Owners of palm-sized RC helicopters and light indoor aeroplanes need a replacement micro hobby servo: a geared position drive that turns a small arm to follow the receiver's pulses. Most order one after a crash, fit it at the kitchen table with a fine screwdriver and fly the same day. It is sold online in a small bag. A servo that arrives with a loose lead, sits off centre or strips when a control jams comes back as a return. It flies in dry or damp air, not in rain.

The maker is a small-part plastics moulder with hand assembly benches. Its low-pressure press fills thin sections only with easy-flowing plastics. Its ordinary moulds hold 0.08 mm; closer tools have to be paid for by the volume.

| Need | Target or limit |
|---|---|
| Yearly volume | 300,000 |
| Works cost | €2.00 |
| Mass with lead and plug, without arm | 1.9 g nominal, 2.1 g at most |
| Airframe opening | 14 x 6.4 mm, plate up to 3 mm thick |
| Mounting screws | two of 1.2 mm, 17.3 mm apart |
| Length over the mounting ends | 22 mm at most |
| Depth below the mounting face | 16 mm at most |
| Height above it, with arm and screw | 11 mm at most |
| Stall torque at 3.7 V | 17 mN m, borne briefly on a full cell too |
| Lasting load | rod pull of 1 N (0.1 kg), 5.5 mm from the axis |
| Second rod position | 7.5 mm from the axis; rod wire 0.6 mm |
| Speed at 3.7 V | 60 degrees in 0.05 s |
| Travel | at least 120 degrees |
| Command | 1 to 2 ms pulse at 50 Hz |
| Supply | one lithium cell, 3.6 to 4.2 V; 0.7 A at most |
| Connection | three-way plug, 1.25 mm pitch, supply in the middle; lead at least 80 mm |
| Tug on the lead | 5 N |

# The design

**A drive in a 5 mm room**

The opening rules everything. I make the body 13.5 x 6.2 mm, and with 0.55 mm walls that leaves 5.1 mm inside. The lasting load is 1 N x 5.5 mm = 5.5 mN m. The hard case is a jammed control: 17 mN m at 3.7 V, and 17 x 4.2/3.7 = 19 mN m on a full cell.

A 4 mm coreless brushed motor fits that width. Lying down it loses: its 12.1 mm body and 2.4 mm of shaft make 14.5 mm, longer than the opening, and it would need a crown gear. I stand it on end, parallel to the output. A can 4 mm shorter would give a flat base, but its magnet would shrink from 8.4 to about 4.4 mm and take roughly half the torque with it. I keep the long motor and let its housing project 4 mm below the base, since the brief allows the depth.

The motor gives 0.19 mN m stalled and 62,000 rpm free. It draws 0.46 A stalled at 3.7 V, so 0.52 A on a full cell.

**155 to 1, on three axles**

Friction and electrical losses leave about 58% of the motor's torque, so I need 17 / (0.19 x 0.58) = 154:1. Three meshes would need 5.4:1 each. Even with 9 teeth at module 0.15, that means a 48-tooth wheel 7.5 mm across, which doesn't fit. Four meshes need 3.5:1, and at the coarser module of the last one that wheel is over 6 mm across. Five fit: 9:20, twice 9:31 at module 0.15, and twice 7:17 at module 0.25. The 31-tooth wheels are 4.9 mm over their tips, leaving 0.1 mm each side.

With every gear on its own axle in a row, the centres alone add up to 2.2 + 4 x 3.02 = 14.3 mm, more than the case. So the second and fourth gears share one pin, and the third runs loose on the output shaft under the output gear. The first gear hangs pinion down, so its wheel shares a level with the third's.

Face widths grow with the load: 0.7, 0.7, 0.75, 1.05 and 2.35 mm. At stall the fourth gear carries about 7.7 mN m. On its 0.875 mm pitch radius that is 8.8 N, and 8.8 / (2.35 x 0.25) = 15 MPa. With a root factor of about 3.7 the tooth sees 55 MPa, and 62 on a full cell. The two meshes before it come out about the same. Acetal yields at 65, so on paper a slow jam is just borne, but is no lasting duty.

Cut brass would take the load easily. But the four compound gears hold about 50 mm³: 0.07 g in acetal, 0.43 g in brass. Brass breaks the mass limit, and cutting the gears doesn't suit a €2.00 servo. Moulded acetal it is. Each wheel has three gates sunk 0.2 mm in its web, so no scar touches a thrust face. The motor pinion is gated on its hub, which runs in a wide hole.

**Knowing where the arm is**

A 5 mm potentiometer under the output fits the width and needs only three wires. Its track covers 220 degrees. I drive 90 each way and put stops at 100, leaving 10 degrees before the track ends. The stops are a lug on the output gear and a track in the top cover.

A servo built off centre is a certain return. The output shaft therefore has two flats on one side, one for the potentiometer's rotor and one for the output gear, and each fits one way only. The shaft is cold headed in stainless steel, then ground on its journal and stem. Its 1.8 mm collar stands in the deck and takes pushes on the arm. It also takes the 30 N of pressing the output gear on, about 25 MPa on 1.2 mm² of nylon.

The output gear runs through the top cover on a 2.95 mm neck in a 2.98 mm bore. Its 28-tooth spline lets the user set the arm in steps of 13 degrees. The arm has holes at 5.5 and 7.5 mm and is packed loose, so nothing levers on the gears in the post.

**A case loaded from both ends**

A clamshell split along the length would cut the output's bearing bores in half, and my running clearances are 0.02 to 0.03 mm. I use three pieces stacked on the output axis instead. The middle case carries a deck: motor, potentiometer and board lie below it, gears above. All bores then lie along the mould's opening direction.

All three are moulded in nylon, the housing plastic that this press fills at 0.55 mm. Beside the motor the wall thins to about 0.44 mm, and to 0.3 at the flared rim; whether it fills there needs a moulding trial. Nylon swells in damp and opens each mesh by about 0.02 mm, which the teeth allow for.

Two screws and a latch hold the stack. An 8 mm screw goes down from the top into the middle case; a 12 mm one goes up from the base into the top cover. The latter's head comes within 2.40 mm of the motor's axis, where the housing's outside is at 2.60, so the housing has a window there for the driver.

The latch also holds the lead. As the bottom cover snaps on, the tip of the middle case's tongue squeezes the three 0.6 mm cores by about a fifth against a lip. The catch is hooked by 10 degrees, so a pull draws it in. The barb's window and the lead's notch close between cavity and core, without slides.

The board is 7.5 x 4.9 mm. It stands 0.35 mm from the motor and 0.67 mm from the tongue, enough for the tongue to bend in. It carries a small controller and an H-bridge. Two wires climb to it from the motor's tags through a lobe beside the housing, and three come down from the potentiometer; a polyester film keeps that clear of the board's parts. Crush ribs hold motor, potentiometer and board without glue.

Bought in are the motor, potentiometer, ground pins, screws, lead and plug.

**Order of work**

The pinion goes on the motor, then motor and potentiometer enter the middle case from below. Pins and output shaft go in from above. The lead is threaded through the bottom cover before it is soldered, because its notch is a closed eye. The board is pressed in and the cover snapped on. Then come grease, gears two, one, three and four, the output gear and the top cover with its screws. For service, taking off the arm, both screws and the top cover exposes the whole train; the electronics stay shut.

**Against the brief**

- Volume: the moulded and headed pieces suit 300,000 a year. Bores and their positions need 0.01 mm, far closer than the ordinary 0.08, so micro moulds must be bought.
- Cost: not costed; pieces, moulds and hand work must be priced against the €2.00 before release. Moulded gears, a brushed motor, a resistive sensor and the latch serve it.
- Mass: about 1.9 g by estimate without the lead. Its three cores, each about 110 mm at 0.6 g/m, add 0.2 g, so the nominal 1.9 is missed and the limit of 2.1 has nothing to spare. The case must lose nylon and the lead some length; to be weighed.
- Opening: met by calculation, dry and in damp. The latch pad stands out 0.35 mm and makes the body 13.85 mm long, so it goes in shifted to one end. The pad then lies 6.2 mm below the mounting face, clear of a 3 mm plate. Nylon that opens a 3 mm mesh by 0.02 grows about 0.09 over that length, which makes 13.85 + 0.09 = 13.94 mm in damp; a pad of 0.45 mm would miss by about 0.04. The 0.06 mm left is less than an ordinary mould holds, so this length needs the micro mould too. The barb has only about 0.3 mm of wall to hook into, so its filling and its hold have to be tested, and so has the fit in damp.
- Mounting screws: met, with 1.5 mm holes 17.3 mm apart.
- Length: met, 20 mm of 22. Depth: met, 14.3 mm of 16. Height: met, 9.3 mm of 11, to the top of the arm's screw.
- Stall torque: 17 mN m calculated; to be tested. The teeth have only 3 MPa in hand on a full cell, and the 0.7 mm shaft's bending needs the same test. A control that jams at full speed must also stop the coil: 3.1e-10 x 6,490² / 2 = 6.5 mJ, which the tooth sum leaves out. That shock has to be worked out; if the teeth can't take it, they must be stronger or the train must slip.
- Lasting load: I allow a third of stall, 5.7 mN m against 5.5. Motor heating is to be tested, and so is creep of the teeth at 18 MPa.
- Rod positions: met, with 0.7 mm holes at 5.5 and 7.5 mm.
- Speed: under the lasting load the motor turns at two thirds of free speed, so 60 degrees take 0.038 s. Run-up adds about 0.01 s (coil inertia 3.1e-10 kg m² x 6,490 rad/s / 0.00019 N m). That is 0.048 s before settling; to be tested.
- Travel: met, 180 degrees against 120.
- Command: the controller is there to time the pulse; to be tested with its firmware.
- Supply: about 0.55 A stalled, with the board, on a full cell. Driving the motor straight back at full speed would briefly draw nearly 1 A and break the 0.7 A limit. The firmware, which isn't in the model yet, must therefore brake it first, by shorting it through the bridge, and only then drive it back, so that it starts from rest and draws no more than when stalled. The current and the time this adds to settling are to be tested.
- Plug and lead: met; three ways at 1.25 mm, supply in the middle, and the coiled part alone is 81 mm long against 80.
- Lead tug: to be tested.

The window leaves the motor open to dust and dew. The servo doesn't fly in rain, but it does in damp air, so this point stays open: the window needs a seal over it once the screw is in, which isn't drawn yet.

design.py (build123d, millimetres) builds the pieces and their assembly, and ends with product, the parts list, where each made piece names the folder of its shop programs. Its other words: bodies: what moves as one, the first standing still; joins: how the copies of a body hold; joints: a tree, each at 0 in the pose drawn; stops: copies that meet at the end of a range; couples: gears, screws, belts and cables; cables: drawn only; order: each copy with the way it comes from, and how far; show: about six seconds of the product at work; beside: lies by the product; yearly: how many are made in a year; spec: the ratings, loads, sizes and flows of such a product; drives: what moves each axis; tools: tool points with their payload. Part 1 of 2:

FILE: design.py
import math

from build123d import *


# Sub-micro servo, 1.9 g. Servo coordinates: X from the motor end wall to the cable end, Y across the
# thickness, Z from the bottom of the motor housing to the output. The servo lies on its -Y face.


def step(point, distance, angle):
    """The point that lies at a distance and an angle from another."""
    return (point[0] + distance * math.cos(math.radians(angle)), point[1] + distance * math.sin(math.radians(angle)))


# ---- Case
CASE_L, CASE_W, CORNER_R = 13.5, 6.2, 0.45
BASE_Z, LOW_SEAM, TOP_SEAM, TOP_Z = 4.0, 8.1, 14.3, 20.1
DRAFT, SEAM_BREAK, BASE_R, EDGE_R = 0.5, 0.08, 0.25, 0.15
WALL, POST_D, ROOM_R = 0.55, 1.6, 0.4
ROOM_W = CASE_W - 2 * WALL
CORNER_X, CORNER_Y = 0.8, 2.25  # of screws and pegs
TOP_SCREW, BOTTOM_SCREW = (CASE_L - CORNER_X, -CORNER_Y), (CORNER_X, CORNER_Y)
PEGS = [(CORNER_X, -CORNER_Y), (CASE_L - CORNER_X, CORNER_Y)]
PEG_D, PEG_H, PEG_PLAY, PEG_SLOT, PEG_HOLE_H = 0.72, 1.6, 0.03, 0.15, 3.5

# ---- Fits, on the diameter, for micro moulds that hold bores and their places to 0.01 when dry
GRIP, LIGHT_GRIP = 0.02, 0.012  # the pins in the deck and the arm on its spline; the motor pinion and the output gear on their shafts
CRUSH, CRUSH_R = 0.045, 0.25  # four crush ribs each centre and hold the motor, the potentiometer and the board
RUNNING_PLAY, JOURNAL_PLAY, SEAT_PLAY = 0.02, 0.03, 0.05  # gears on ground steel; journals in the case; the first pin in the cover
END_PLAY, EDGE_BREAK = 0.05, 0.08
LEAD_IN, LEAD_IN_H, SMALL_LEAD_IN = 0.2, 0.3, 0.15  # wide and deep; the small one where the wall allows no more

# ---- Screws
SCREW_HEAD_D, SCREW_HEAD_H, SCREW_SEAT_Z, SCREW_POST_D = 1.7, 0.8, 19.9, 1.5
SCREW_D, SCREW_PITCH, SCREW_CLEAR, SCREW_PILOT, PILOT_H = 0.8, 0.25, 0.86, 0.64, 3.0
SCREW_L, LONG_SCREW_L = 8, 12  # the top screw ends in the middle case, the bottom one in the top cover
ARM_SCREW_D, ARM_SCREW_L, ARM_SCREW_PITCH, ARM_SCREW_PILOT = 1.0, 2.5, 0.3, 0.8
ARM_SCREW_HEAD_D, ARM_SCREW_HEAD_H, ARM_SCREW_FLANGE = 2.0, 0.8, (3.0, 0.25)

# ---- Gear train, 155:1
# The faces share the case's height so that the last three meshes are equally strong. With one tooth carrying, their roots peak at
# 18 MPa at rated torque, 55 at stall and 62 at stall on a full cell, notch included; acetal yields at 65.
MESHES = [  # module, teeth of pinion and wheel, their addenda in modules, width
    (0.15, 9, 20, 1.1, 1.05, 0.7),
    (0.15, 9, 31, 1.1, 1.05, 0.7),
    (0.15, 9, 31, 1.1, 1.05, 0.75),
    (0.25, 7, 17, 1.0, 1.0, 1.05),
    (0.25, 7, 17, 1.0, 1.0, 2.35),
]
MODULES, PINIONS, WHEELS, PINION_ADDENDA, WHEEL_ADDENDA, FACES = zip(*MESHES)
PRESSURE_ANGLE, SHIFT, PINION_ROOT_ROOM, WHEEL_ROOT_ROOM = 20, 0.2, 0.1, 0.05  # each pinion is shifted out and its wheel in
CENTRE_PLAY = 0.02  # with the bearings' play taken up and the case swollen by damp, the contact ratios are still 1.1
CENTRES = [module * (pinion + wheel) / 2 + CENTRE_PLAY for module, pinion, wheel, *_ in MESHES]
OUTPUT = (10.3, 0)
PIN_2 = step(OUTPUT, CENTRES[4], 180)
PIN_1 = step(PIN_2, CENTRES[1], 165)
MOTOR = step(PIN_1, CENTRES[0], 215)
AXLES = [MOTOR, PIN_1, PIN_2, OUTPUT, PIN_2, OUTPUT]  # of the motor pinion, gears 1 to 4 and the output gear
WELL_Z, WHEEL_GAP, PIN_1_BOSS_D, PIN_2_BOSS_D = 13.4, 0.1, 1.0, 1.3  # the deck is sunk below the seam; gear 2's teeth pass beside the first boss
TIERS = [WELL_Z + WHEEL_GAP * k + sum(FACES[1:k]) for k in range(1, 5)]
WHEEL_Z = [TIERS[1], *TIERS]  # gear 1 hangs pinion down, so its wheel shares the tier of gear 3's
PIN_D, PIN_1_L, PIN_2_L, PIN_2_Z, PIN_POST_D = 0.6, 3, 6, 11.3, 1.3  # ISO 2338
PIVOT_D, PIVOT_H, PIVOT_BOSS_D = 1.0, 0.85, 2.0  # the second pin ends inside gear 4, whose long pinion wouldn't fill round a through hole
BLIND_BORE_H = PIN_2_Z + PIN_2_L + 2 * WHEEL_GAP - WHEEL_Z[3]
DIMPLE_D, DIMPLE_H, DIMPLES, DIMPLE_RING = 0.6, 0.2, 3, 0.6  # sunk gates in each wheel's web, on a ring of 0.6 x its pitch circle

# ---- Motor, its pinion and its seat
MOTOR_D, MOTOR_L, MOTOR_CAP_H, MOTOR_FACE_Z, MOTOR_END_PLAY = 4.08, 12.1, 0.8, 12.7, 0.1
CAN_WALL, CAN_FRONT, MAGNET_D, MAGNET_L, MAGNET_BORE = 0.2, 0.7, 2.7, 8.4, 1.1
COIL_D, COIL_WALL, COIL_L, COIL_HUB_H, AIR_GAP = 3.5, 0.3, 8.9, 0.5, 0.3
COMMUTATOR_D, COMMUTATOR_L, BRUSH_ROOM_D, BRUSH_ROOM_H = 1.0, 0.9, 2.8, 0.3
MOTOR_SHAFT_D, MOTOR_SHAFT_OUT, KNURL_D, KNURL_L, KNURL_RIDGES = 0.6, 2.4, 0.65, 0.8, 8
MOTOR_SEAT_H, MOTOR_ROOM_D, MOTOR_TUBE_D = 2.8, 4.1, 5.3
PINION_HUB_D, PINION_HUB_H, PINION_Z, PINION_HOLE_D = 2.0, 1.3, 12.8, 2.8  # the hole clears the scar of the gate on the hub
CAP_FLAT, TAG_Y, TAG_D = 1.6, 0.45, 0.3
PIN_1_Z = MOTOR_FACE_Z  # the first pin passes the whole deck, and stands on the rim of the motor's seat

# ---- The notch in the rim of the motor's can, which keys its end cap and faces the housing's window
CAN_NOTCH_W, CAN_NOTCH_H = 0.7, 0.3
WINDOW_ANGLE = math.degrees(math.atan2(BOTTOM_SCREW[1] - MOTOR[1], BOTTOM_SCREW[0] - MOTOR[0]))

# ---- Output gear and shaft
SPLINE_D, SPLINE_ROOT_D, SPLINE_TEETH, SPLINE_TOP_Z = 2.9, 2.65, 28, 22.0
STUB_D, STUB_H = 1.5, 0.5
NECK_D, THRUST_D = 2.95, 3.6
TRAVEL, OVERTRAVEL = 90, 10  # each way from the centre; the stops lie between the controller's 90 and the potentiometer's 110
LUG_R, LUG_ANGLE, TRACK_R = 2.05, 30, 2.15
TRACK_ANGLE = TRAVEL + OVERTRAVEL + LUG_ANGLE / 2
SHAFT_D, SHAFT_Z, SHAFT_TOP_Z, SHAFT_FLAT, SHAFT_TIP = 0.7, 11.15, 18.2, 0.25, 0.1
JOURNAL_D, JOURNAL_CONE_H, KEY_FLAT, KEY_H = 1.0, 0.3, 0.3, 1.2
SHAFT_COLLAR_D, SHAFT_COLLAR_H = 1.8, 0.3
SHAFT_SEAT_Z = WELL_Z - SHAFT_COLLAR_H

# ---- Top cover. The ears fit a 14 x 6.4 opening, with two screws 17.3 apart
EAR_SPAN, EAR_W, EAR_H, EAR_CROWN, EAR_CORNER_R, EAR_ROOT_R = 20.0, 5.9, 0.8, 1.0, 0.3, 0.2
EAR_HOLE_D, EAR_PITCH = 1.5, 17.3
EJECTOR_D, EJECTOR_H, EJECTOR_PITCH = 1.1, 0.04, (14.8, 3.7)
TOWER_W, SHOULDER_Z, SHOULDER_X, CHAMFER_X, CHAMFER_Z = 5.2, 18.0, 0.7, 12.6, 19.5
LEDGE_X, LEDGE_Z, LEDGE_KNEE_X, LEDGE_KNEE_R, LEDGE_END_Z, LEDGE_R = 0.6, 19.9, 6.7, 6.0, 18.6, 0.3
GROOVE_X, GROOVE_W, GROOVE_H = 6.9, 0.6, 0.15
BOSS, BOSS_D, BOSS_H = (4.3, 0.6), 1.75, 0.35
COLLAR_D, COLLAR_H = 3.5, 0.1
TOP_MARK, BASE_MARK, MARK_D, MARK_H, MARK_PIP_D = (5.8, -1.0), (9.9, -1.0), 1.4, 0.15, 0.65
GEAR_ROOM_Z = WHEEL_Z[4] + FACES[4] + END_PLAY + WHEEL_GAP
CEILING_Z, CEILING_X = TOP_Z - WALL, 1.1

# ---- Middle case
PARTING_Z = LOW_SEAM + SEAM_BREAK
PANEL_L, PANEL_Z, PANEL_H = 7.4, 8.6, 0.04
BARB_W, BARB_H, BARB_LAND, CATCH_Z, TONGUE_Z = 1.4, 0.32, 0.15, 6.0, 5.0
TONGUE_W, TONGUE_T, CATCH_HOOK, PINCH_R = 2.0, 0.38, 10, 0.05  # the catch is hooked by 10 degrees, so that a pull draws it in
DECK_Z, BAY_X, SHAFT_BOSS_D = 12.8, 3.7, 2.8

# ---- Bottom cover
HOUSING_D = 5.2
LOBE_X, LOBE_W, LOBE_R, LOBE_BLEND_R = 5.5, 3.3, 0.3, 0.5
WINDOW_W, WINDOW_IN, SHUT_OFF = 1.55, 1.95, 3
PAD_W, PAD_H, PAD_Z = 2.8, 0.35, 4.7  # swollen by damp, the pad still passes a 14 opening
LATCH_PLAY, SIDE_PLAY = 0.02, 0.1  # over the barb and in front of the tongue; beside both
NOTCH_W, NOTCH_X, NOTCH_Z = TONGUE_W + SIDE_PLAY, 12.85, 5.15
LIP_X = 13.1  # the floor's lip in the notch, under the lead

# ---- Potentiometer, film and board
POT_Z, POT_D, POT_FLATS, POT_H, POT_ROTOR_D, POT_ROTOR_H, POT_ROTOR_DOWN = 12.3, 4.9, 4.5, 1.7, 3.6, 1.2, 0.1
POT_ROTOR_PLAY, KEY_PLAY, KEY_RIB_R = 0.1, 0.02, 0.1  # the rotor floats three times as far as the journal, so it takes no side load
POT_LEG_X, POT_LEG_PITCH, POT_LEG_W, POT_LEG_T, POT_LEG_H = -1.85, 0.95, 0.5, 0.15, 0.8
FILM_L, FILM_W, FILM_T, FILM_R, FILM_X = 3.4, 3.4, 0.1, 0.8, 10.5
BOARD_L, BOARD_W, BOARD_T, BOARD_R, BOARD_X, BOARD_PLAY = 7.5, 4.9, 0.6, 0.5, 8.7, 0.05  # the motor's leads pass one end, and the bent latch tongue the other
BOARD_Z, BOARD_GRIP_PITCH = 6.7, 3.6
RIB_XS, RIB_W, RIB_Y = (5.4, 12.15), 0.6, 2.15
FOOT_Y = (ROOM_W - RIB_W) / 2 - PEG_PLAY
WIRE_HOLE_D, WIRE_D, WIRE_BEND_R, WIRE_LOOP_X = 0.4, 0.3, 0.9, 10.5
LEAD_PADS = [(3.05, y) for y in (-0.95, 0, 0.95)]  # ground, supply, signal
MOTOR_PADS = [(-3.1, -1.25), (-3.1, -0.3)]
POT_PADS = [(-3.1, 0.65), (-3.1, 1.6), (-2.15, 1.6)]  # ground, wiper, supply

# ---- Plug: the PicoBlade pattern, three ways at 1.25 pitch, for the receiver's socket
PLUG_PITCH, PLUG_L, PLUG_W, PLUG_H, FLANGE_L, FLANGE_W = 1.25, 4.3, 4.3, 2.15, 0.6, 6.0
CAVITY_W, CAVITY_H, CAVITY_X, PIN_ENTRY = 0.85, 1.3, 0.5, 0.5
LANCE_X, LANCE_L, LANCE_W, LANCE_SLOT, LANCE_WINDOW = 1.7, 1.7, 0.6, 0.3, 0.8
GUIDE_L, GUIDE_W, GUIDE_H = 1.2, 0.45, 0.2
CONTACT_L, CONTACT_BOX_L, CONTACT_T = 3.2, 1.7, 0.12
PLUG_AT, PLUG_HEADING, PLUG_RISE, PLUG_ROLL = (20.9, -25.2), 37, 16, 10

# ---- Lead. Its loop from the notch to the turns, and its tail to the plug: place, heading, and the way from brown to orange
CORE_D, LEAD_BEND_R, LEAD_EXIT = 0.6, 1.9, 72
TURNS_START, TURNS_HEADING, TURNS_R, TURNS_PITCH, TURNS = (18.4, -3.1), -55, 2.25, 2.25, 6
LOOP = [((15.0, -2.1, 3.1), (0.6, 0.8, 0), (0, 0, 1)), ((17.2, 0.5, 3.1), (0.85, 0.5, 0), (-0.1, 0.2, 1)), ((20.0, -0.2, 2.7), (0.6, -0.75, -0.3), (0.4, -0.1, 0.9))]
TAIL = [((28.3, -13.4, 2.4), (0.55, -0.65, -0.5), (0.7, -0.1, 0.6)), ((28.4, -15.8, 1.8), (-0.4, -0.9, 0), (0.9, -0.4, 0.1)), ((26.8, -18.8, 2.1), (-0.5, -0.85, 0.15), (0.85, -0.5, -0.2))]

# ---- Arm and its screw, which the user fits
ARM_HUB_D, ARM_HUB_H, ARM_T, ARM_L, ARM_W, ARM_TIP_W = 4.4, 2.4, 0.8, 9.0, 2.4, 2.0
ARM_HOLES, ARM_HOLE_D, STUB_PLAY = (5.5, 7.5), 0.7, 0.08
ARM_AT, ARM_HEADING, ARM_SCREW_AT = (-10.0, -8.0), -90, (-10.0, -20.5)

ON_FLOOR = (Align.CENTER, Align.CENTER, Align.MIN)
HANGING = (Align.CENTER, Align.CENTER, Align.MAX)
FROM_LEFT = (Align.MIN, Align.CENTER)


def level(z):
    return Plane.XY.offset(z)


def lean(height):
    """How far a drafted wall leans over a height."""
    return height * math.tan(math.radians(DRAFT))


def tapered_hole(d, depth):
    """The room of a drafted core pin: d at its tip, standing on its wide end."""
    return Solid.make_cone(d / 2 + lean(depth), d / 2, depth)


def drafted(outline, start, end, angle=DRAFT, edge=0.0):
    """A prism on a flat outline between two heights, which narrows from the first to the second; edge rounds its end."""
    with BuildPart() as prism:
        with BuildSketch(level(start)):
            add(outline)
        extrude(amount=end - start)
        draft(prism.faces().sort_by(Axis.Z)[1:-1], Plane((0, 0, start), z_dir=(0, 0, end - start)), angle)
        if edge:
            fillet(prism.edges().group_by(Axis.Z)[-1 if end > start else 0], edge)
    return prism.part


def underside(point, z):
    """The place of a hole that goes up from a height."""
    return Plane((*point, z), z_dir=(0, 0, -1))


def funnel(radius, wide=LEAD_IN):
    """The lead-in of a bore, standing on its mouth."""
    return Solid.make_cone(radius + wide, radius, LEAD_IN_H)


def flared(outline, mouth, way):
    """The lead-in of an opening: the outline lies at its mouth, and narrows up (+1) or down (-1)."""
    return drafted(outline, mouth, mouth + way * LEAD_IN_H, math.degrees(math.atan2(LEAD_IN, LEAD_IN_H)))


def rib(tip, root, depth=WALL):
    with BuildSketch() as section:
        Rectangle(RIB_W, depth)
    return drafted(section.sketch, tip, root, -DRAFT)


def case_outline():
    with BuildSketch() as outline:
        with Locations((CASE_L / 2, 0)):
            RectangleRounded(CASE_L, CASE_W, CORNER_R)
    return outline.sketch


def sector(radius, first, last):
    """A slice of a disc about the origin, between two angles."""
    with BuildSketch() as piece:
        with BuildLine():
            arc = CenterArc((0, 0), radius, first, last - first)
            Polyline(arc @ 1, (0, 0), arc @ 0)
        make_face()
    return piece.sketch


def gear_outline(module, teeth, shift, addendum, dedendum):
    """Involute teeth about the origin, the first on +X. Each gap ends in one full round, which runs into both flanks."""
    alpha = math.radians(PRESSURE_ANGLE)
    pitch_r = module * teeth / 2
    base_r, tip_r, root_r = pitch_r * math.cos(alpha), pitch_r + module * (addendum + shift), pitch_r - module * (dedendum - shift)

    def half_tooth(r):
        pressure = math.acos(min(base_r / r, 1))
        return math.degrees((math.pi / 2 + 2 * shift * math.tan(alpha)) / teeth + math.tan(alpha) - alpha - math.tan(pressure) + pressure)

    half_gap = math.radians(180 / teeth - half_tooth(base_r))
    round_r = root_r * math.cos(half_gap) / (1 - math.sin(half_gap))
    radial = base_r - round_r > module / 20  # a straight piece lies between the round and the involute
    start_r = base_r if radial else round_r
    with BuildSketch() as outline:
        with BuildLine():
            for k in range(teeth):
                middle = 360 * k / teeth
                flank = lambda r, side, turn=middle: step((0, 0), r, turn + side * half_tooth(r))
                for side in (-1, 1):
                    ThreePointArc(*(flank(r, side) for r in (start_r, (2 * start_r + tip_r) / 3, tip_r)))
                    if radial:
                        Line(flank(round_r, side), flank(base_r, side))
                RadiusArc(flank(tip_r, -1), flank(tip_r, 1), -tip_r)
                ThreePointArc(flank(round_r, 1), step((0, 0), root_r, middle + 180 / teeth), flank(round_r, -1, middle + 360 / teeth))
        make_face()
    return outline.sketch


def pinion_outline(mesh):
    return gear_outline(MODULES[mesh], PINIONS[mesh], SHIFT, PINION_ADDENDA[mesh], WHEEL_ADDENDA[mesh] + PINION_ROOT_ROOM)


def wheel_outline(mesh):
    return gear_outline(MODULES[mesh], WHEELS[mesh], -SHIFT, WHEEL_ADDENDA[mesh], PINION_ADDENDA[mesh] + WHEEL_ROOT_ROOM)


def gate_places(mesh):
    """Where a wheel is gated, in its flat face."""
    return [step((0, 0), DIMPLE_RING * MODULES[mesh] * WHEELS[mesh] / 2, 360 * k / DIMPLES) for k in range(DIMPLES)]


def gate_dimple():
    """Keeps the scar of a gate below the face."""
    return Solid.make_cone(DIMPLE_D / 2, DIMPLE_D / 2 - DIMPLE_H / 4, DIMPLE_H)


def spline_outline(play=0.0):
    """The output's serration: flat crests, V grooves."""
    pitch = 360 / SPLINE_TEETH
    corners = [(SPLINE_D, -0.15), (SPLINE_D, 0.15), (SPLINE_ROOT_D, 0.5)]
    with BuildSketch() as outline:
        Polygon(*[step((0, 0), (d + play) / 2, (k + part) * pitch) for k in range(SPLINE_TEETH) for d, part in corners], align=None)
    return outline.sketch


def pot_outline():
    with BuildSketch() as outline:
        Circle(POT_D / 2)
        Rectangle(POT_D + 1, POT_FLATS, mode=Mode.INTERSECT)
    return outline.sketch


def crush_ribs(d):
    """Four round ribs that stand into a seat of diameter d."""
    with BuildSketch() as ribs:
        with PolarLocations(d / 2 + CRUSH_R - CRUSH, 4, start_angle=45):
            Circle(CRUSH_R)
    return ribs.sketch


def gear_room():
    """Round at the output, with posts for a peg and the long screw in the corners at the motor end"""
    with BuildSketch() as room:
        with Locations((WALL, 0)):
            Rectangle(OUTPUT[0] - WALL, ROOM_W, align=FROM_LEFT)
        with Locations(OUTPUT):
            Circle(ROOM_W / 2)
        with Locations(PEGS[0], BOTTOM_SCREW):
            Rectangle(POST_D + PEG_SLOT, POST_D, mode=Mode.SUBTRACT)
        fillet(room.vertices().filter_by(lambda corner: corner.X < PIN_1[0]), ROOM_R)
    return room.sketch


def key_outline(d, flat):
    """A round with one flat, toward +X, which fits one way only."""
    with BuildSketch() as outline:
        Circle(d / 2)
        with Locations((flat, 0)):
            Rectangle(d, d, align=FROM_LEFT, mode=Mode.SUBTRACT)
    return outline.sketch


def catch_z(x):
    """The height of the hooked catch, from the tongue outward."""
    return CATCH_Z + (x - CASE_L) * math.tan(math.radians(CATCH_HOOK))


def ejector_marks():
    with BuildSketch() as marks:
        with Locations((CASE_L / 2, 0)), GridLocations(*EJECTOR_PITCH, 2, 2):
            Circle(EJECTOR_D / 2)
    return marks.sketch


def make_top_cover():
    with BuildPart() as cover:
        add(drafted(case_outline(), TOP_SEAM, TOP_Z))

        # a rounded ledge along each broad face, falling toward the output end, and the narrower top between them
        with BuildPart(mode=Mode.PRIVATE) as crown:
            with BuildSketch(Plane.XZ) as side:
                with BuildLine():
                    TangentArc((0, SHOULDER_Z), (LEDGE_X, LEDGE_Z), tangent=(0, 1))
                    Polyline((LEDGE_X, LEDGE_Z), (LEDGE_KNEE_X, LEDGE_Z), (CASE_L, LEDGE_END_Z), (CASE_L, LOW_SEAM), (0, LOW_SEAM), (0, SHOULDER_Z))
                make_face()
                fillet(side.vertices().sort_by_distance((LEDGE_KNEE_X, LEDGE_Z, 0))[0], LEDGE_KNEE_R)
                fillet([side.vertices().sort_by_distance(corner)[0] for corner in ((LEDGE_X, LEDGE_Z, 0), (CASE_L, LEDGE_END_Z, 0))], LEDGE_R + 0.05)
            extrude(amount=CASE_W / 2, both=True)
            fillet(crown.edges().filter_by(lambda edge: abs(edge.center().Y) > 1 and edge.center().Z > LOW_SEAM + 1), LEDGE_R)
            with BuildSketch(Plane.XZ):
                with BuildLine():
                    TangentArc((0, SHOULDER_Z), (SHOULDER_X, TOP_Z), tangent=(0, 1))
                    Polyline((SHOULDER_X, TOP_Z), (CHAMFER_X, TOP_Z), (CASE_L, CHAMFER_Z), (CASE_L, LOW_SEAM), (0, LOW_SEAM), (0, SHOULDER_Z))
                make_face()
            extrude(amount=TOWER_W / 2, both=True)
        add(crown.part, mode=Mode.INTERSECT)

        # post and seat of the screw
        with Locations((*TOP_SCREW, SCREW_SEAT_Z)):
            Cylinder(SCREW_POST_D / 2, SCREW_SEAT_Z - SHOULDER_Z, align=HANGING)
            Cylinder(SCREW_HEAD_D / 2 + END_PLAY, SCREW_HEAD_H, align=ON_FLOOR, mode=Mode.SUBTRACT)

        # ears, with a fillet at each root
        with BuildSketch(level(TOP_SEAM)) as ears:
            with BuildLine():
                left, right = (CASE_L - EAR_SPAN) / 2, (CASE_L + EAR_SPAN) / 2
                a = ThreePointArc((left + EAR_CROWN, EAR_W / 2), (left, 0), (left + EAR_CROWN, -EAR_W / 2))
                b = ThreePointArc((right - EAR_CROWN, -EAR_W / 2), (right, 0), (right - EAR_CROWN, EAR_W / 2))
                Line(a @ 1, b @ 0)
                Line(b @ 1, a @ 0)
            make_face()
            fillet(ears.vertices(), EAR_CORNER_R)
            with Locations((CASE_L / 2, 0)), GridLocations(EAR_PITCH, 0, 2, 1):
                Circle(EAR_HOLE_D / 2, mode=Mode.SUBTRACT)
        extrude(amount=EAR_H)
        with BuildSketch(Plane.XZ):
            span = CASE_L + 2 * (EAR_ROOT_R - lean(EAR_H + 2 * EAR_ROOT_R))
            with Locations((CASE_L / 2, TOP_SEAM + EAR_H)):
                Rectangle(span, EAR_ROOT_R, align=(Align.CENTER, Align.MIN))
                with Locations((0, EAR_ROOT_R)), GridLocations(span, 0, 2, 1):
                    Circle(EAR_ROOT_R, mode=Mode.SUBTRACT)
        extrude(amount=CASE_W / 2 - CORNER_R, both=True)
        with BuildSketch(level(TOP_SEAM)):
            add(ejector_marks())
        extrude(amount=EJECTOR_H, mode=Mode.SUBTRACT)

        # top face: boss over the first pin, collar round the output, cross groove, ring mark
        with Locations((*BOSS, TOP_Z)):
            Cylinder(BOSS_D / 2, BOSS_H, align=ON_FLOOR)
        fillet(cover.edges().group_by(Axis.Z)[-1], EDGE_R)
        with Locations((*OUTPUT, TOP_Z)):
            Cone(COLLAR_D / 2, COLLAR_D / 2 - COLLAR_H, COLLAR_H, align=ON_FLOOR)
        with BuildSketch(Plane.XZ):
            with Locations((GROOVE_X, TOP_Z)):
                Polygon((-GROOVE_W / 2, 0), (-GROOVE_W / 4, -GROOVE_H), (GROOVE_W / 4, -GROOVE_H), (GROOVE_W / 2, 0), align=None)
        extrude(amount=CASE_W, both=True, mode=Mode.SUBTRACT)
        with Locations((*TOP_MARK, TOP_Z - MARK_H)):
            Cone(MARK_D / 2 - EDGE_BREAK, MARK_D / 2, MARK_H, align=ON_FLOOR, mode=Mode.SUBTRACT)
            Cone(MARK_PIP_D / 2, MARK_PIP_D / 2 - EDGE_BREAK, MARK_H, align=ON_FLOOR)

        add(drafted(gear_room(), TOP_SEAM, GEAR_ROOM_Z, edge=EDGE_R), mode=Mode.SUBTRACT)

        # the roof is cored round the bearing of gear 4; the ends of the lug's track are the stops
        with BuildSketch(level(GEAR_ROOM_Z)) as roof:
            with Locations((CEILING_X, 0)):
                Rectangle(OUTPUT[0] - CEILING_X, 2 * TRACK_R, align=FROM_LEFT)
            with Locations(PEGS[0], BOTTOM_SCREW):
                Rectangle(POST_D + 2 * (EDGE_R + PEG_SLOT), POST_D + 2 * (EDGE_R + EDGE_BREAK), mode=Mode.SUBTRACT)
            with Locations(PIN_2):
                Circle(PIVOT_BOSS_D / 2, mode=Mode.SUBTRACT)
            with Locations(OUTPUT):
                Circle(TRACK_R + WALL / 2, mode=Mode.SUBTRACT)
            fillet(roof.vertices().filter_by(lambda corner: corner.X < PIN_1[0] or corner.X > PIN_2[0]), EDGE_R)
            with Locations(OUTPUT):
                Circle((NECK_D + JOURNAL_PLAY) / 2)
                add(sector(TRACK_R, -TRACK_ANGLE, TRACK_ANGLE))
        extrude(amount=CEILING_Z - GEAR_ROOM_Z, mode=Mode.SUBTRACT)

        # the post that holds the first pin and keeps gear 1 down, cut back for gear 4
        post_z = WHEEL_Z[0] + FACES[0] + WHEEL_GAP
        with Locations((*PIN_1, post_z)):
            Cone(PIN_POST_D / 2, PIN_POST_D / 2 + lean(CEILING_Z - post_z), CEILING_Z - post_z, align=ON_FLOOR)
        with Locations((*PIN_2, post_z)):
            wheel_r = MODULES[3] * (WHEELS[3] / 2 + WHEEL_ADDENDA[3] - SHIFT)
            Cylinder(wheel_r + WHEEL_GAP, WHEEL_Z[4] + 2 * WHEEL_GAP - post_z, align=ON_FLOOR, mode=Mode.SUBTRACT)

        # the output's bearing, led in from inside: under the stops, and again above the track
        bore_r = (NECK_D + JOURNAL_PLAY) / 2
        with Locations((*OUTPUT, TOP_Z + COLLAR_H)):
            CounterSinkHole(bore_r, bore_r + END_PLAY, TOP_Z + COLLAR_H - GEAR_ROOM_Z)
        with Locations((*OUTPUT, GEAR_ROOM_Z)):
            add(funnel(bore_r, SMALL_LEAD_IN), mode=Mode.SUBTRACT)
        with BuildSketch(Plane((*OUTPUT, CEILING_Z), x_dir=step((0, 0), 1, -TRACK_ANGLE), z_dir=step((0, 0), 1, -TRACK_ANGLE - 90))):
            Polygon((bore_r - SMALL_LEAD_IN, 0), (bore_r + SMALL_LEAD_IN, 0), (bore_r - SMALL_LEAD_IN, 2 * SMALL_LEAD_IN), align=None)
        revolve(axis=Axis((*OUTPUT, 0), (0, 0, 1)), revolution_arc=2 * TRACK_ANGLE, mode=Mode.SUBTRACT)

        # gear 4's bearing and the first pin's seat, which the pegs reach before
        with Locations(underside(PIN_2, GEAR_ROOM_Z)):
            CounterSinkHole((PIVOT_D + JOURNAL_PLAY) / 2, PIVOT_D / 2 + SMALL_LEAD_IN, CEILING_Z + WHEEL_GAP - GEAR_ROOM_Z)
        with Locations(underside(PIN_1, post_z)):
            CounterSinkHole((PIN_D + SEAT_PLAY) / 2, PIN_D / 2 + SMALL_LEAD_IN, PIN_1_Z + PIN_1_L + WHEEL_GAP - post_z)

        # a hole and a slot for the pegs, and the screws' holes
        with Locations(underside(PEGS[1], TOP_SEAM)):
            Hole((PEG_D + PEG_PLAY) / 2, PEG_HOLE_H)
        with Locations((*PEGS[1], TOP_SEAM)):
            add(funnel((PEG_D + PEG_PLAY) / 2), mode=Mode.SUBTRACT)
        with BuildSketch(level(TOP_SEAM)):
            with Locations(PEGS[0]):
                SlotCenterToCenter(PEG_SLOT, PEG_D + PEG_PLAY)
        extrude(amount=2 * PEG_H, mode=Mode.SUBTRACT)
        with BuildSketch(mode=Mode.PRIVATE) as mouth:
            with Locations(PEGS[0]):
                SlotCenterToCenter(PEG_SLOT, PEG_D + PEG_PLAY + 2 * SMALL_LEAD_IN)
        add(flared(mouth.sketch, TOP_SEAM, 1), mode=Mode.SUBTRACT)
        with Locations((*TOP_SCREW, TOP_SEAM)):
            add(tapered_hole(SCREW_CLEAR, SCREW_SEAT_Z - TOP_SEAM), mode=Mode.SUBTRACT)
        with Locations(underside(BOTTOM_SCREW, TOP_SEAM)):
            Hole(SCREW_PILOT / 2, PILOT_H)
    return cover.part


def make_middle_case():
    with BuildPart() as case:
        add(drafted(case_outline(), PARTING_Z, TOP_SEAM))
        add(drafted(case_outline(), PARTING_Z, LOW_SEAM, 45))

        # shallow panel in the upper broad face
        with BuildSketch(Plane((CASE_L / 2, CASE_W / 2 - lean(PANEL_Z - PARTING_Z), PANEL_Z), x_dir=(1, 0, 0), z_dir=(0, 0, 1)).rotated((DRAFT, 0, 0))):
            Rectangle(PANEL_L, 2 * PANEL_H)
        extrude(amount=TOP_SEAM - PANEL_Z + 1, mode=Mode.SUBTRACT)

        # faint strip up the end wall, over the latch
        with BuildSketch(level(PARTING_Z)), Locations((CASE_L, 0)):
            Rectangle(2 * PANEL_H, PAD_W)
        extrude(amount=TOP_SEAM - LOW_SEAM, dir=(-lean(1), 0, 1), mode=Mode.SUBTRACT)

        # bay for the wires and the board's parts, beside the motor's tube
        with BuildSketch(mode=Mode.PRIVATE) as bay:
            with Locations((BAY_X, 0)):
                Rectangle(OUTPUT[0] - BAY_X, ROOM_W, align=FROM_LEFT)
            with Locations(OUTPUT):
                Circle(ROOM_W / 2)
            with Locations(MOTOR):
                Circle(MOTOR_TUBE_D / 2, mode=Mode.SUBTRACT)
            fillet(bay.vertices().filter_by(lambda corner: corner.X < PIN_2[0] and abs(corner.Y) > CORNER_Y), ROOM_R)
        add(drafted(bay.sketch, LOW_SEAM, DECK_Z), mode=Mode.SUBTRACT)

        # seat of the potentiometer, which its flats keep from turning, and the bosses of the two pins
        with BuildSketch(level(DECK_Z)):
            with Locations(OUTPUT):
                Circle(POT_D / 2 + WALL)
            with Locations(PIN_2):
                Circle(POST_D / 2)
            with Locations((CASE_L / 2, 0)):
                Rectangle(CASE_L - WALL, CASE_W - WALL, mode=Mode.INTERSECT)
        extrude(amount=POT_Z - POT_H - DECK_Z)
        with BuildSketch(level(POT_Z)):
            with Locations(OUTPUT):
                add(pot_outline())
                add(crush_ribs(POT_D), mode=Mode.SUBTRACT)
        extrude(amount=-POT_H, mode=Mode.SUBTRACT)
        with Locations((*PIN_1, DECK_Z)):
            Cylinder(POST_D / 2, DECK_Z - PIN_1_Z + WALL, align=HANGING)

        # four pointed feet, which set the bottom cover by its walls and keep the board down; two stand on ribs
        with Locations(*[(RIB_XS[0], side * (FOOT_Y + WHEEL_GAP)) for side in (-1, 1)]):
            add(rib(LOW_SEAM, DECK_Z, RIB_W + 4 * WHEEL_GAP))
        foot_z = BOARD_Z + BOARD_T + END_PLAY
        with Locations(*[(x, side * FOOT_Y, foot_z + LEAD_IN_H) for x in RIB_XS for side in (-1, 1)]):
            Cylinder(RIB_W / 2, LOW_SEAM - foot_z - LEAD_IN_H, align=ON_FLOOR)
            Cone(RIB_W / 2 - SMALL_LEAD_IN, RIB_W / 2, LEAD_IN_H, align=HANGING)

        # motor seat: a drafted lead-in, a straight grip and a shoulder
        with Locations((*MOTOR, LOW_SEAM)):
            add(tapered_hole(MOTOR_ROOM_D, MOTOR_FACE_Z - MOTOR_SEAT_H - LOW_SEAM), mode=Mode.SUBTRACT)
            add(funnel(MOTOR_ROOM_D / 2, SMALL_LEAD_IN), mode=Mode.SUBTRACT)
        with BuildSketch(level(MOTOR_FACE_Z)):
            with Locations(MOTOR):
                Circle(MOTOR_D / 2)
                add(crush_ribs(MOTOR_D), mode=Mode.SUBTRACT)
        extrude(amount=-MOTOR_SEAT_H, mode=Mode.SUBTRACT)

        # sunk gear deck with the pinion's hole, and a thrust boss under gears 1, 2 and 3, the last cut back for gear 2
        add(drafted(gear_room(), TOP_SEAM, WELL_Z), mode=Mode.SUBTRACT)
        with Locations((*MOTOR, MOTOR_FACE_Z)):
            Cylinder(PINION_HOLE_D / 2, TOP_SEAM - MOTOR_FACE_Z, align=ON_FLOOR, mode=Mode.SUBTRACT)
        with Locations((*OUTPUT, WHEEL_Z[2])):
            Cylinder(SHAFT_BOSS_D / 2, WHEEL_Z[2] - WELL_Z, align=HANGING)
        with Locations((OUTPUT[0] - EDGE_R, 0, WELL_Z)):
            Box(SHAFT_BOSS_D / 2, SHAFT_BOSS_D, WHEEL_Z[2] - WELL_Z, align=(Align.MAX, Align.CENTER, Align.MIN), mode=Mode.SUBTRACT)
        for pin, z, boss_d in ((PIN_1, PIN_1_Z, PIN_1_BOSS_D), (PIN_2, PIN_2_Z, PIN_2_BOSS_D)):
            with Locations((*pin, TIERS[0])):
                Cylinder(boss_d / 2, WHEEL_GAP, align=HANGING)
                CounterSinkHole((PIN_D - GRIP) / 2, PIN_D / 2 + EDGE_BREAK, TIERS[0] - z)

        # the output shaft's journal, and the seat of its collar, which takes every push on the output
        with Locations((*OUTPUT, WHEEL_Z[2])):
            Hole((SHAFT_COLLAR_D + SIDE_PLAY) / 2, WHEEL_Z[2] - SHAFT_SEAT_Z)
        with Locations((*OUTPUT, SHAFT_SEAT_Z)):
            CounterSinkHole((JOURNAL_D + JOURNAL_PLAY) / 2, JOURNAL_D / 2 + SMALL_LEAD_IN, SHAFT_SEAT_Z - POT_Z)

        # pointed pegs for the top cover
        with Locations(*[(*peg, TOP_SEAM + PEG_H - LEAD_IN_H) for peg in PEGS]):
            Cylinder(PEG_D / 2, PEG_H - LEAD_IN_H, align=HANGING)
            Cone(PEG_D / 2, PEG_D / 2 - LEAD_IN, LEAD_IN_H, align=ON_FLOOR)

        # pilot hole of the top screw, and the way through for the long one
        with Locations((*TOP_SCREW, TOP_SEAM)):
            Hole(SCREW_PILOT / 2, PILOT_H)
        with Locations((*BOTTOM_SCREW, LOW_SEAM)):
            add(tapered_hole(SCREW_CLEAR, TOP_SEAM - LOW_SEAM), mode=Mode.SUBTRACT)

        # latch tongue: its barb hooks into the bottom cover's window, and its tip squeezes the lead by a fifth against the floor's lip
        with BuildPart():
            with BuildSketch(Plane.XZ) as side:
                with Locations((CASE_L, TONGUE_Z)):
                    Rectangle(TONGUE_T, PARTING_Z - TONGUE_Z, align=(Align.MAX, Align.MIN))
                fillet(side.vertices().sort_by_distance((0, 0, 0))[0], PINCH_R)
            extrude(amount=TONGUE_W / 2, both=True)
            with BuildSketch(Plane.YZ.offset(CASE_L)):
                half = TONGUE_W / 2
                Polygon((half - LEAD_IN, TONGUE_Z), (half, TONGUE_Z), (half, TONGUE_Z + LEAD_IN_H), align=None)
                mirror(about=Plane.YZ)
            extrude(amount=-TONGUE_T, mode=Mode.SUBTRACT)
            with BuildSketch(Plane.XZ):
                tip_x = CASE_L + BARB_H
                Polygon((CASE_L, TONGUE_Z), (tip_x, catch_z(tip_x) - BARB_LAND), (tip_x, catch_z(tip_x)), (CASE_L, CATCH_Z), align=None)
            extrude(amount=BARB_W / 2, both=True)
    return case.part


def housing_window():
    """The motor housing is open toward the bottom screw, so that the driver reaches its head."""
    with BuildPart() as window:
        with BuildSketch(level(BASE_Z)):
            Rectangle(2 * WALL, WINDOW_W, align=FROM_LEFT)
        extrude(amount=-BASE_Z)
        sides, neutral = window.faces().filter_by(Axis.Y), Plane((0, 0, BASE_Z), z_dir=(0, 0, 1))
        draft(sides, neutral, DRAFT)
        draft(window.faces().sort_by(Axis.X)[0], neutral, SHUT_OFF)
    return Pos(*step(MOTOR, WINDOW_IN, WINDOW_ANGLE)) * Rot(0, 0, WINDOW_ANGLE) * window.part


def lead_eye():
    """The tongue's channel, and below it the notch for the lead, where the floor ends in a rounded lip."""
    floor_z, back_x, front_x, out_x = BASE_Z + WALL, CASE_L - 2 * WALL, CASE_L + LATCH_PLAY, CASE_L + 2 * PAD_H
    with BuildPart() as eye:
        with BuildSketch(Plane.XZ) as side:
            Polygon((back_x, LOW_SEAM), (back_x, floor_z), (LIP_X, floor_z), (NOTCH_X, BASE_Z), (out_x, BASE_Z), (out_x, NOTCH_Z), (front_x, NOTCH_Z), (front_x, LOW_SEAM), align=None)
            fillet(side.vertices().sort_by_distance((LIP_X, floor_z, 0))[0], PINCH_R)
        extrude(amount=NOTCH_W / 2, both=True)
    return eye.part


def housing_outline(d=HOUSING_D, inset=0.0):
    """The motor housing, blended into the lobe for the motor's leads."""
    with BuildSketch() as outline:
        with Locations(MOTOR):
            Circle(d / 2)
            RectangleRounded(LOBE_X - MOTOR[0] - inset, LOBE_W - 2 * inset, LOBE_R, align=FROM_LEFT)
        fillet(outline.vertices().filter_by(lambda corner: abs(corner.Y - MOTOR[1]) > LOBE_R).sort_by_distance((*MOTOR, 0))[:2], LOBE_BLEND_R)
    return outline.sketch


def make_bottom_cover():
    floor_z = BASE_Z + WALL
    with BuildPart() as cover:
        add(drafted(case_outline(), LOW_SEAM, BASE_Z))
        fillet(cover.edges().group_by(Axis.Z)[0], BASE_R)

        # motor housing, flush with the walls where it meets them, and latch pad
        with BuildPart():
            add(drafted(housing_outline(), floor_z, 0))
            fillet(edges().group_by(Axis.Z)[0], EDGE_R)
            add(drafted(case_outline(), LOW_SEAM, -1), mode=Mode.INTERSECT)
        with BuildSketch(mode=Mode.PRIVATE) as pad:
            with Locations((CASE_L, 0)):
                RectangleRounded(2 * PAD_H, PAD_W, EDGE_R)
        add(drafted(pad.sketch, LOW_SEAM, PAD_Z))

        # room for the board, solid in the screw's corner
        with BuildSketch(mode=Mode.PRIVATE) as room:
            with Locations((MOTOR[0], 0)):
                RectangleRounded(CASE_L - WALL - MOTOR[0], ROOM_W, ROOM_R, align=FROM_LEFT)
        add(drafted(room.sketch, LOW_SEAM, floor_z, edge=EDGE_R), mode=Mode.SUBTRACT)

        # ribs under the board; each pair runs on into a stop for its end
        first_x, last_x = (BOARD_X + end * (BOARD_L / 2 + BOARD_PLAY) for end in (-1, 1))
        for xs, top in (([first_x, *RIB_XS, last_x], BOARD_Z), ([first_x - RIB_W / 2, last_x + RIB_W / 2], LOW_SEAM)):
            with Locations(*[(x, side * (RIB_Y + WALL / 2)) for x in xs for side in (-1, 1)]):
                add(rib(top, floor_z))

        # crush ribs, pointed on top, that hold the board while the cover is put on
        with Locations((BOARD_X, 0, BOARD_Z + BOARD_T)), GridLocations(BOARD_GRIP_PITCH, BOARD_W + 2 * (CRUSH_R - CRUSH), 2, 2):
            Cylinder(CRUSH_R, BOARD_Z + BOARD_T - floor_z, align=HANGING)
            Cone(CRUSH_R, CRUSH_R - LEAD_IN, LEAD_IN_H, align=ON_FLOOR)

        # room for the motor and its leads
        bore_d = MOTOR_ROOM_D + 2 * lean(LOW_SEAM)
        add(drafted(housing_outline(bore_d, WALL - lean(LOW_SEAM - floor_z)), LOW_SEAM, MOTOR_FACE_Z - MOTOR_L - MOTOR_END_PLAY), mode=Mode.SUBTRACT)

        # lead-ins at the rim, for the motor, and for the board and the middle case's feet
        with Locations(underside(MOTOR, LOW_SEAM)):
            add(funnel(bore_d / 2 - END_PLAY), mode=Mode.SUBTRACT)
        with BuildSketch(mode=Mode.PRIVATE) as mouth:
            with Locations((BOARD_X, 0)):
                RectangleRounded(BOARD_L + 2 * (BOARD_PLAY + SMALL_LEAD_IN), ROOM_W + 2 * SMALL_LEAD_IN, ROOM_R + LEAD_IN_H)
        add(flared(mouth.sketch, LOW_SEAM, -1), mode=Mode.SUBTRACT)

        # window in the housing, and the screw's hole
        add(housing_window(), mode=Mode.SUBTRACT)
        with Locations(underside(BOTTOM_SCREW, LOW_SEAM)):
            add(tapered_hole(SCREW_CLEAR, LOW_SEAM - BASE_Z), mode=Mode.SUBTRACT)

        # channel for the tongue with the notch for the lead, and the window for the barb, whose roof is hooked like the catch
        add(lead_eye(), mode=Mode.SUBTRACT)
        with BuildSketch(Plane.XZ):
            out_x = CASE_L + 2 * PAD_H
            Polygon((CASE_L, PAD_Z), (out_x, PAD_Z), (out_x, catch_z(out_x) + LATCH_PLAY), (CASE_L, CATCH_Z + LATCH_PLAY), align=None)
        extrude(amount=(BARB_W + SIDE_PLAY) / 2, both=True, mode=Mode.SUBTRACT)

        # ring mark in the base
        with Locations((*BASE_MARK, BASE_Z + MARK_H)):
            Cone(MARK_D / 2, MARK_D / 2 - EDGE_BREAK, MARK_H, align=HANGING, mode=Mode.SUBTRACT)
            Cone(MARK_PIP_D / 2 - EDGE_BREAK, MARK_PIP_D / 2, MARK_H, align=HANGING)
    return cover.part


def compound_gear(number, axle_d):
    """Gear 1 to 4: a wheel on z = 0, and on it the pinion that drives the next wheel; those of gears 2 and 3 carry the gear above"""
    length = FACES[number - 1] + WHEEL_GAP + FACES[number] + (WHEEL_GAP - END_PLAY if number in (2, 3) else 0)
    bore_r = (axle_d + RUNNING_PLAY) / 2
    with BuildPart() as gear:
        extrude(wheel_outline(number - 1), amount=FACES[number - 1])
        extrude(pinion_outline(number), amount=length)
        if number == 4:
            with Locations((0, 0, length)):
                Cylinder(PIVOT_D / 2, PIVOT_H, align=ON_FLOOR)
            chamfer(gear.edges().group_by(Axis.Z)[-1], SMALL_LEAD_IN)
        with Locations(*gate_places(number - 1)):
            add(gate_dimple(), mode=Mode.SUBTRACT)
        with Locations(underside((0, 0), 0)):
            CounterSinkHole(bore_r, bore_r + SMALL_LEAD_IN, BLIND_BORE_H if number == 4 else length)
        if number == 1:  # it goes on pinion first
            with Locations((0, 0, length)):
                CounterSinkHole(bore_r, bore_r + EDGE_BREAK, length)
    return gear.part


def make_gear_1():
    return compound_gear(1, PIN_D)


def make_gear_2():
    return compound_gear(2, PIN_D)


def make_gear_3():
    return compound_gear(3, SHAFT_D)


def make_gear_4():
    return compound_gear(4, PIN_D)


def make_motor_pinion():
    """Bored through, so that the shaft carries the teeth; the hub below them grips the knurl"""
    length = WHEEL_Z[0] + FACES[0] + WHEEL_GAP - PINION_Z
    with BuildPart() as pinion:
        extrude(pinion_outline(0), amount=length)
        Cylinder(PINION_HUB_D / 2, PINION_HUB_H, align=ON_FLOOR)
        with Locations(underside((0, 0), 0)):
            CounterSinkHole((MOTOR_SHAFT_D - LIGHT_GRIP) / 2, MOTOR_SHAFT_D / 2 + LEAD_IN, length)
    return pinion.part

def make_output_gear():
    z = WHEEL_Z[4]
    with BuildPart() as gear:
        # spline and stub, chamfered for the arm
        extrude(spline_outline(), amount=SPLINE_TOP_Z - z)
        with BuildSketch(Plane.XZ):
            with Locations((SPLINE_D / 2, SPLINE_TOP_Z - z)):
                Polygon((-LEAD_IN, 0), (LEAD_IN, -2 * LEAD_IN), (LEAD_IN, 0), align=None)
        revolve(axis=Axis.Z, mode=Mode.SUBTRACT)
        with Locations((0, 0, SPLINE_TOP_Z - z)):
            Cone(STUB_D / 2, STUB_D / 2 - EDGE_BREAK, STUB_H, align=ON_FLOOR)
        # wheel, thrust ring, stop lug and the neck that runs in the cover
        extrude(wheel_outline(4), amount=FACES[4])
        with Locations((0, 0, FACES[4])):
            Cylinder(THRUST_D / 2, END_PLAY, align=ON_FLOOR)
        extrude(sector(LUG_R, -LUG_ANGLE / 2, LUG_ANGLE / 2), amount=CEILING_Z - 3 * END_PLAY - z)
        Cylinder(NECK_D / 2, TOP_Z + COLLAR_H - END_PLAY - z, align=ON_FLOOR)
        with Locations((0, 0, TOP_Z + COLLAR_H - END_PLAY - z)):
            Cone(NECK_D / 2, NECK_D / 2 - END_PLAY, END_PLAY, align=ON_FLOOR)
        # pilot hole for the arm's screw
        with Locations((0, 0, SPLINE_TOP_Z + STUB_H - z)):
            CounterSinkHole(ARM_SCREW_PILOT / 2, ARM_SCREW_D / 2, ARM_SCREW_L + ARM_SCREW_PITCH)
        # socket for the shaft: its flat lies under the lug and begins at the mouth, so that it is found before the press
        extrude(key_outline(SHAFT_D - LIGHT_GRIP, SHAFT_FLAT - LIGHT_GRIP / 2), amount=SHAFT_TOP_Z - z, mode=Mode.SUBTRACT)
        add(funnel(SHAFT_FLAT - LIGHT_GRIP, LEAD_IN + SHAFT_TIP), mode=Mode.SUBTRACT)
        with Locations(*gate_places(4)):
            add(gate_dimple(), mode=Mode.SUBTRACT)
    return gear.part


def shaft_profile(stock=0.0):
    """Radius and height along the output shaft, with stock on the two rounds that are ground."""
    journal, stem, collar = JOURNAL_D / 2 + stock, SHAFT_D / 2 + stock, SHAFT_COLLAR_D / 2
    seat, well, top = SHAFT_SEAT_Z - SHAFT_Z, WELL_Z - SHAFT_Z, SHAFT_TOP_Z - SHAFT_Z
    return [
        (0, 0), (JOURNAL_D / 2 - SMALL_LEAD_IN, 0), (journal, SMALL_LEAD_IN + stock), (journal, seat), (collar, seat), (collar, well),
        (JOURNAL_D / 2, well), (stem, well + JOURNAL_CONE_H - 2 * stock), (stem, top - SHAFT_TIP - stock), (SHAFT_D / 2 - SHAFT_TIP, top), (0, top),
    ]


def make_output_shaft():
    """Stands on its collar, carries gear 3 and turns the potentiometer. The flats for rotor and output gear lie on one side, which sets the zero"""
    with BuildPart() as shaft:
        with BuildSketch(Plane.XZ):
            Polygon(*shaft_profile(), align=None)
        revolve(axis=Axis.Z)
        with Locations((KEY_FLAT, 0, 0)):
            Box(JOURNAL_D, JOURNAL_D, KEY_H, align=(Align.MIN, Align.CENTER, Align.MIN), mode=Mode.SUBTRACT)
        with Locations((SHAFT_FLAT, 0, WHEEL_Z[4] - SHAFT_Z)):
            Box(SHAFT_D, SHAFT_D, SHAFT_TOP_Z - WHEEL_Z[4], align=(Align.MIN, Align.CENTER, Align.MIN), mode=Mode.SUBTRACT)
    return shaft.part


def gear_pin(length):
    with BuildPart() as pin:
        Cylinder(PIN_D / 2, length, align=ON_FLOOR)
        chamfer(pin.edges().filter_by(GeomType.CIRCLE), PIN_D / 10)
    return pin.part


def make_short_gear_pin():
    return gear_pin(PIN_1_L)


def make_gear_pin():
    return gear_pin(PIN_2_L)


def can_notch(z):
    """The part of the can's rim that gives way to the key of the end cap; z is the rim."""
    with BuildPart() as notch:
        with BuildSketch(level(z)):
            Rectangle(MOTOR_D, CAN_NOTCH_W, rotation=WINDOW_ANGLE, align=FROM_LEFT)
        extrude(amount=CAN_NOTCH_H)
    return notch.part


def make_motor_can():
    """The front face is on z = 0; the shaft's two bushes are drawn as part of the can"""
    with BuildPart() as can:
        Cylinder(MOTOR_D / 2, MOTOR_L - MOTOR_CAP_H, align=HANGING)
        fillet(can.edges().group_by(Axis.Z)[-1], CAN_WALL)
        with Locations((0, 0, -CAN_FRONT)):
            Cylinder(MOTOR_D / 2 - CAN_WALL, MOTOR_L, align=HANGING, mode=Mode.SUBTRACT)
            Cylinder(MAGNET_BORE / 2, MAGNET_L, align=HANGING)
        Hole((MOTOR_SHAFT_D + RUNNING_PLAY) / 2)
        add(can_notch(MOTOR_CAP_H - MOTOR_L), mode=Mode.SUBTRACT)
    return can.part


def make_motor_magnet():
    """Stands still inside the coil"""
    with BuildPart() as magnet:
        Cylinder(MAGNET_D / 2, MAGNET_L, align=HANGING)
        Hole(MAGNET_BORE / 2)
    return magnet.part


def make_motor_coil():
    """The self-supporting winding with its hub and commutator; the hub's inner face is on z = 0"""
    with BuildPart() as coil:
        with Locations((0, 0, -COIL_HUB_H)):
            Cylinder(COIL_D / 2, COIL_L, align=ON_FLOOR)
            Cylinder(COMMUTATOR_D / 2, COMMUTATOR_L, align=HANGING)
        Cylinder(COIL_D / 2 - COIL_WALL, COIL_L, align=ON_FLOOR, mode=Mode.SUBTRACT)
        Hole(MOTOR_SHAFT_D / 2, COIL_HUB_H)
    return coil.part


def make_motor_end_cap():
    """The plastic cap. Its two solder tags stand on a flat, within the can's circle, so the motor needs no close clocking; the brushes are left out"""
    with BuildPart() as cap:
        Cylinder(MOTOR_D / 2 - END_PLAY, MOTOR_CAP_H + CAN_NOTCH_H, align=ON_FLOOR)
        add(can_notch(MOTOR_CAP_H), mode=Mode.INTERSECT)
        with BuildPart() as disc:
            Cylinder(MOTOR_D / 2 - END_PLAY, MOTOR_CAP_H, align=ON_FLOOR)
            chamfer(disc.edges().group_by(Axis.Z)[0], LEAD_IN)
            with Locations((CAP_FLAT, 0, 0)):
                Box(MOTOR_D, MOTOR_D, MOTOR_CAP_H, align=(Align.MIN, Align.CENTER, Align.MIN), mode=Mode.SUBTRACT)
        with Locations((0, 0, MOTOR_CAP_H)):
            Cylinder(MOTOR_D / 2 - CAN_WALL, BRUSH_ROOM_H, align=ON_FLOOR)
        with Locations((0, 0, MOTOR_CAP_H + BRUSH_ROOM_H)):
            Hole(BRUSH_ROOM_D / 2, 2 * BRUSH_ROOM_H)
        with Locations((CAP_FLAT + TAG_D / 2, 0, MOTOR_CAP_H / 2)), GridLocations(0, 2 * TAG_Y, 1, 2):
            Box(TAG_D, TAG_D, TAG_D)
    return cap.part


def make_motor_shaft():
    with BuildPart() as shaft:
        with Locations((0, 0, MOTOR_SHAFT_OUT)):
            Cylinder(MOTOR_SHAFT_D / 2, MOTOR_SHAFT_OUT + CAN_FRONT + MAGNET_L + AIR_GAP + COIL_HUB_H, align=HANGING)
        chamfer(shaft.edges().group_by(Axis.Z)[-1], MOTOR_SHAFT_D / 10)
        # straight knurl under the pinion's hub
        with Locations((0, 0, PINION_Z + PINION_HUB_H - MOTOR_FACE_Z)), PolarLocations(MOTOR_SHAFT_D / 2, KNURL_RIDGES):
            Box(KNURL_D - MOTOR_SHAFT_D, KNURL_D - MOTOR_SHAFT_D, KNURL_L, align=HANGING)
    return shaft.part


def make_potentiometer():
    with BuildPart() as pot:
        extrude(pot_outline(), amount=-POT_H)
        chamfer(pot.edges().group_by(Axis.Z)[-1], SMALL_LEAD_IN)
        Hole((POT_ROTOR_D + POT_ROTOR_PLAY) / 2, POT_ROTOR_DOWN + POT_ROTOR_H + END_PLAY)
        with Locations((POT_LEG_X, 0, -POT_H)), GridLocations(0, POT_LEG_PITCH, 1, 3):
            Box(POT_LEG_T, POT_LEG_W, POT_LEG_H, align=HANGING)
    return pot.part


def make_potentiometer_rotor():
    """The shaft slips into its hole; two small ribs on the flat take up the play."""
    with BuildPart() as rotor:
        with Locations((0, 0, -POT_ROTOR_DOWN)):
            Cylinder(POT_ROTOR_D / 2, POT_ROTOR_H, align=HANGING)
        with BuildSketch():
            add(key_outline(JOURNAL_D + KEY_PLAY, KEY_FLAT + CRUSH))
            with Locations((KEY_FLAT - CRUSH + KEY_RIB_R, 0)), GridLocations(0, 4 * KEY_RIB_R, 1, 2):
                Circle(KEY_RIB_R, mode=Mode.SUBTRACT)
        extrude(amount=-POT_H, mode=Mode.SUBTRACT)
        with Locations(underside((0, 0), -POT_ROTOR_DOWN)):
            add(funnel(KEY_FLAT - END_PLAY, JOURNAL_D / 2 - KEY_FLAT + LEAD_IN), mode=Mode.SUBTRACT)
    return rotor.part


def make_insulating_film():
    with BuildPart() as film:
        with BuildSketch():
            RectangleRounded(FILM_L, FILM_W, FILM_R)
        extrude(amount=FILM_T)
    return film.part


def make_control_board():
    with BuildPart() as board:
        with BuildSketch():
            RectangleRounded(BOARD_L, BOARD_W, BOARD_R)
            with Locations(*LEAD_PADS, *MOTOR_PADS, *POT_PADS):
                Circle(WIRE_HOLE_D / 2, mode=Mode.SUBTRACT)
        extrude(amount=BOARD_T)
    return board.part


def tapping_screw(d, length, head_d, head_h, flange=None):
    """Pan head with a cross recess; the head bears on z = 0."""
    with BuildPart() as screw:
        Cylinder(head_d / 2, head_h, align=ON_FLOOR)
        fillet(screw.edges().group_by(Axis.Z)[-1], 0.55 * head_h)
        if flange:
            Cylinder(flange[0] / 2, flange[1], align=ON_FLOOR)
        Cylinder(d / 2, length, align=HANGING)
        chamfer(screw.edges().group_by(Axis.Z)[0], d / 5)
        for plane in (Plane.XZ, Plane.YZ):
            with BuildSketch(plane):
                Polygon((-0.35 * head_d, head_h), (-0.1 * head_d, 0.2 * head_h), (0.1 * head_d, 0.2 * head_h), (0.35 * head_d, head_h), align=None)
            extrude(amount=0.08 * head_d, both=True, mode=Mode.SUBTRACT)
    return screw.part


def make_case_screw():
    return tapping_screw(SCREW_D, SCREW_L, SCREW_HEAD_D, SCREW_HEAD_H)


def make_long_case_screw():
    return tapping_screw(SCREW_D, LONG_SCREW_L, SCREW_HEAD_D, SCREW_HEAD_H)


def make_arm_screw():
    return tapping_screw(ARM_SCREW_D, ARM_SCREW_L, ARM_SCREW_HEAD_D, ARM_SCREW_HEAD_H, ARM_SCREW_FLANGE)


def make_arm():
    """Lies on its outer face, with the socket upward; it is a push fit on the spline."""
    with BuildPart() as arm:
        with BuildSketch():
            tip = ARM_L - ARM_TIP_W / 2
            Polygon((0, -ARM_W / 2), (tip, -ARM_TIP_W / 2), (tip, ARM_TIP_W / 2), (0, ARM_W / 2), align=None)
            with Locations((tip, 0)):
                Circle(ARM_TIP_W / 2)
            with Locations(*[(x, 0) for x in ARM_HOLES]):
                Circle(ARM_HOLE_D / 2, mode=Mode.SUBTRACT)
        extrude(amount=ARM_T)
        Cylinder(ARM_HUB_D / 2, ARM_HUB_H, align=ON_FLOOR)
        fillet(arm.edges().group_by(Axis.Z)[-1], EDGE_R)
        with BuildSketch(level(ARM_T)):
            add(spline_outline(-GRIP))
        extrude(amount=ARM_HUB_H, mode=Mode.SUBTRACT)
        with Locations((0, 0, ARM_HUB_H)):
            CounterSinkHole((STUB_D + STUB_PLAY) / 2, SPLINE_D / 2 + LEAD_IN, ARM_HUB_H, counter_sink_angle=100)
    return arm.part
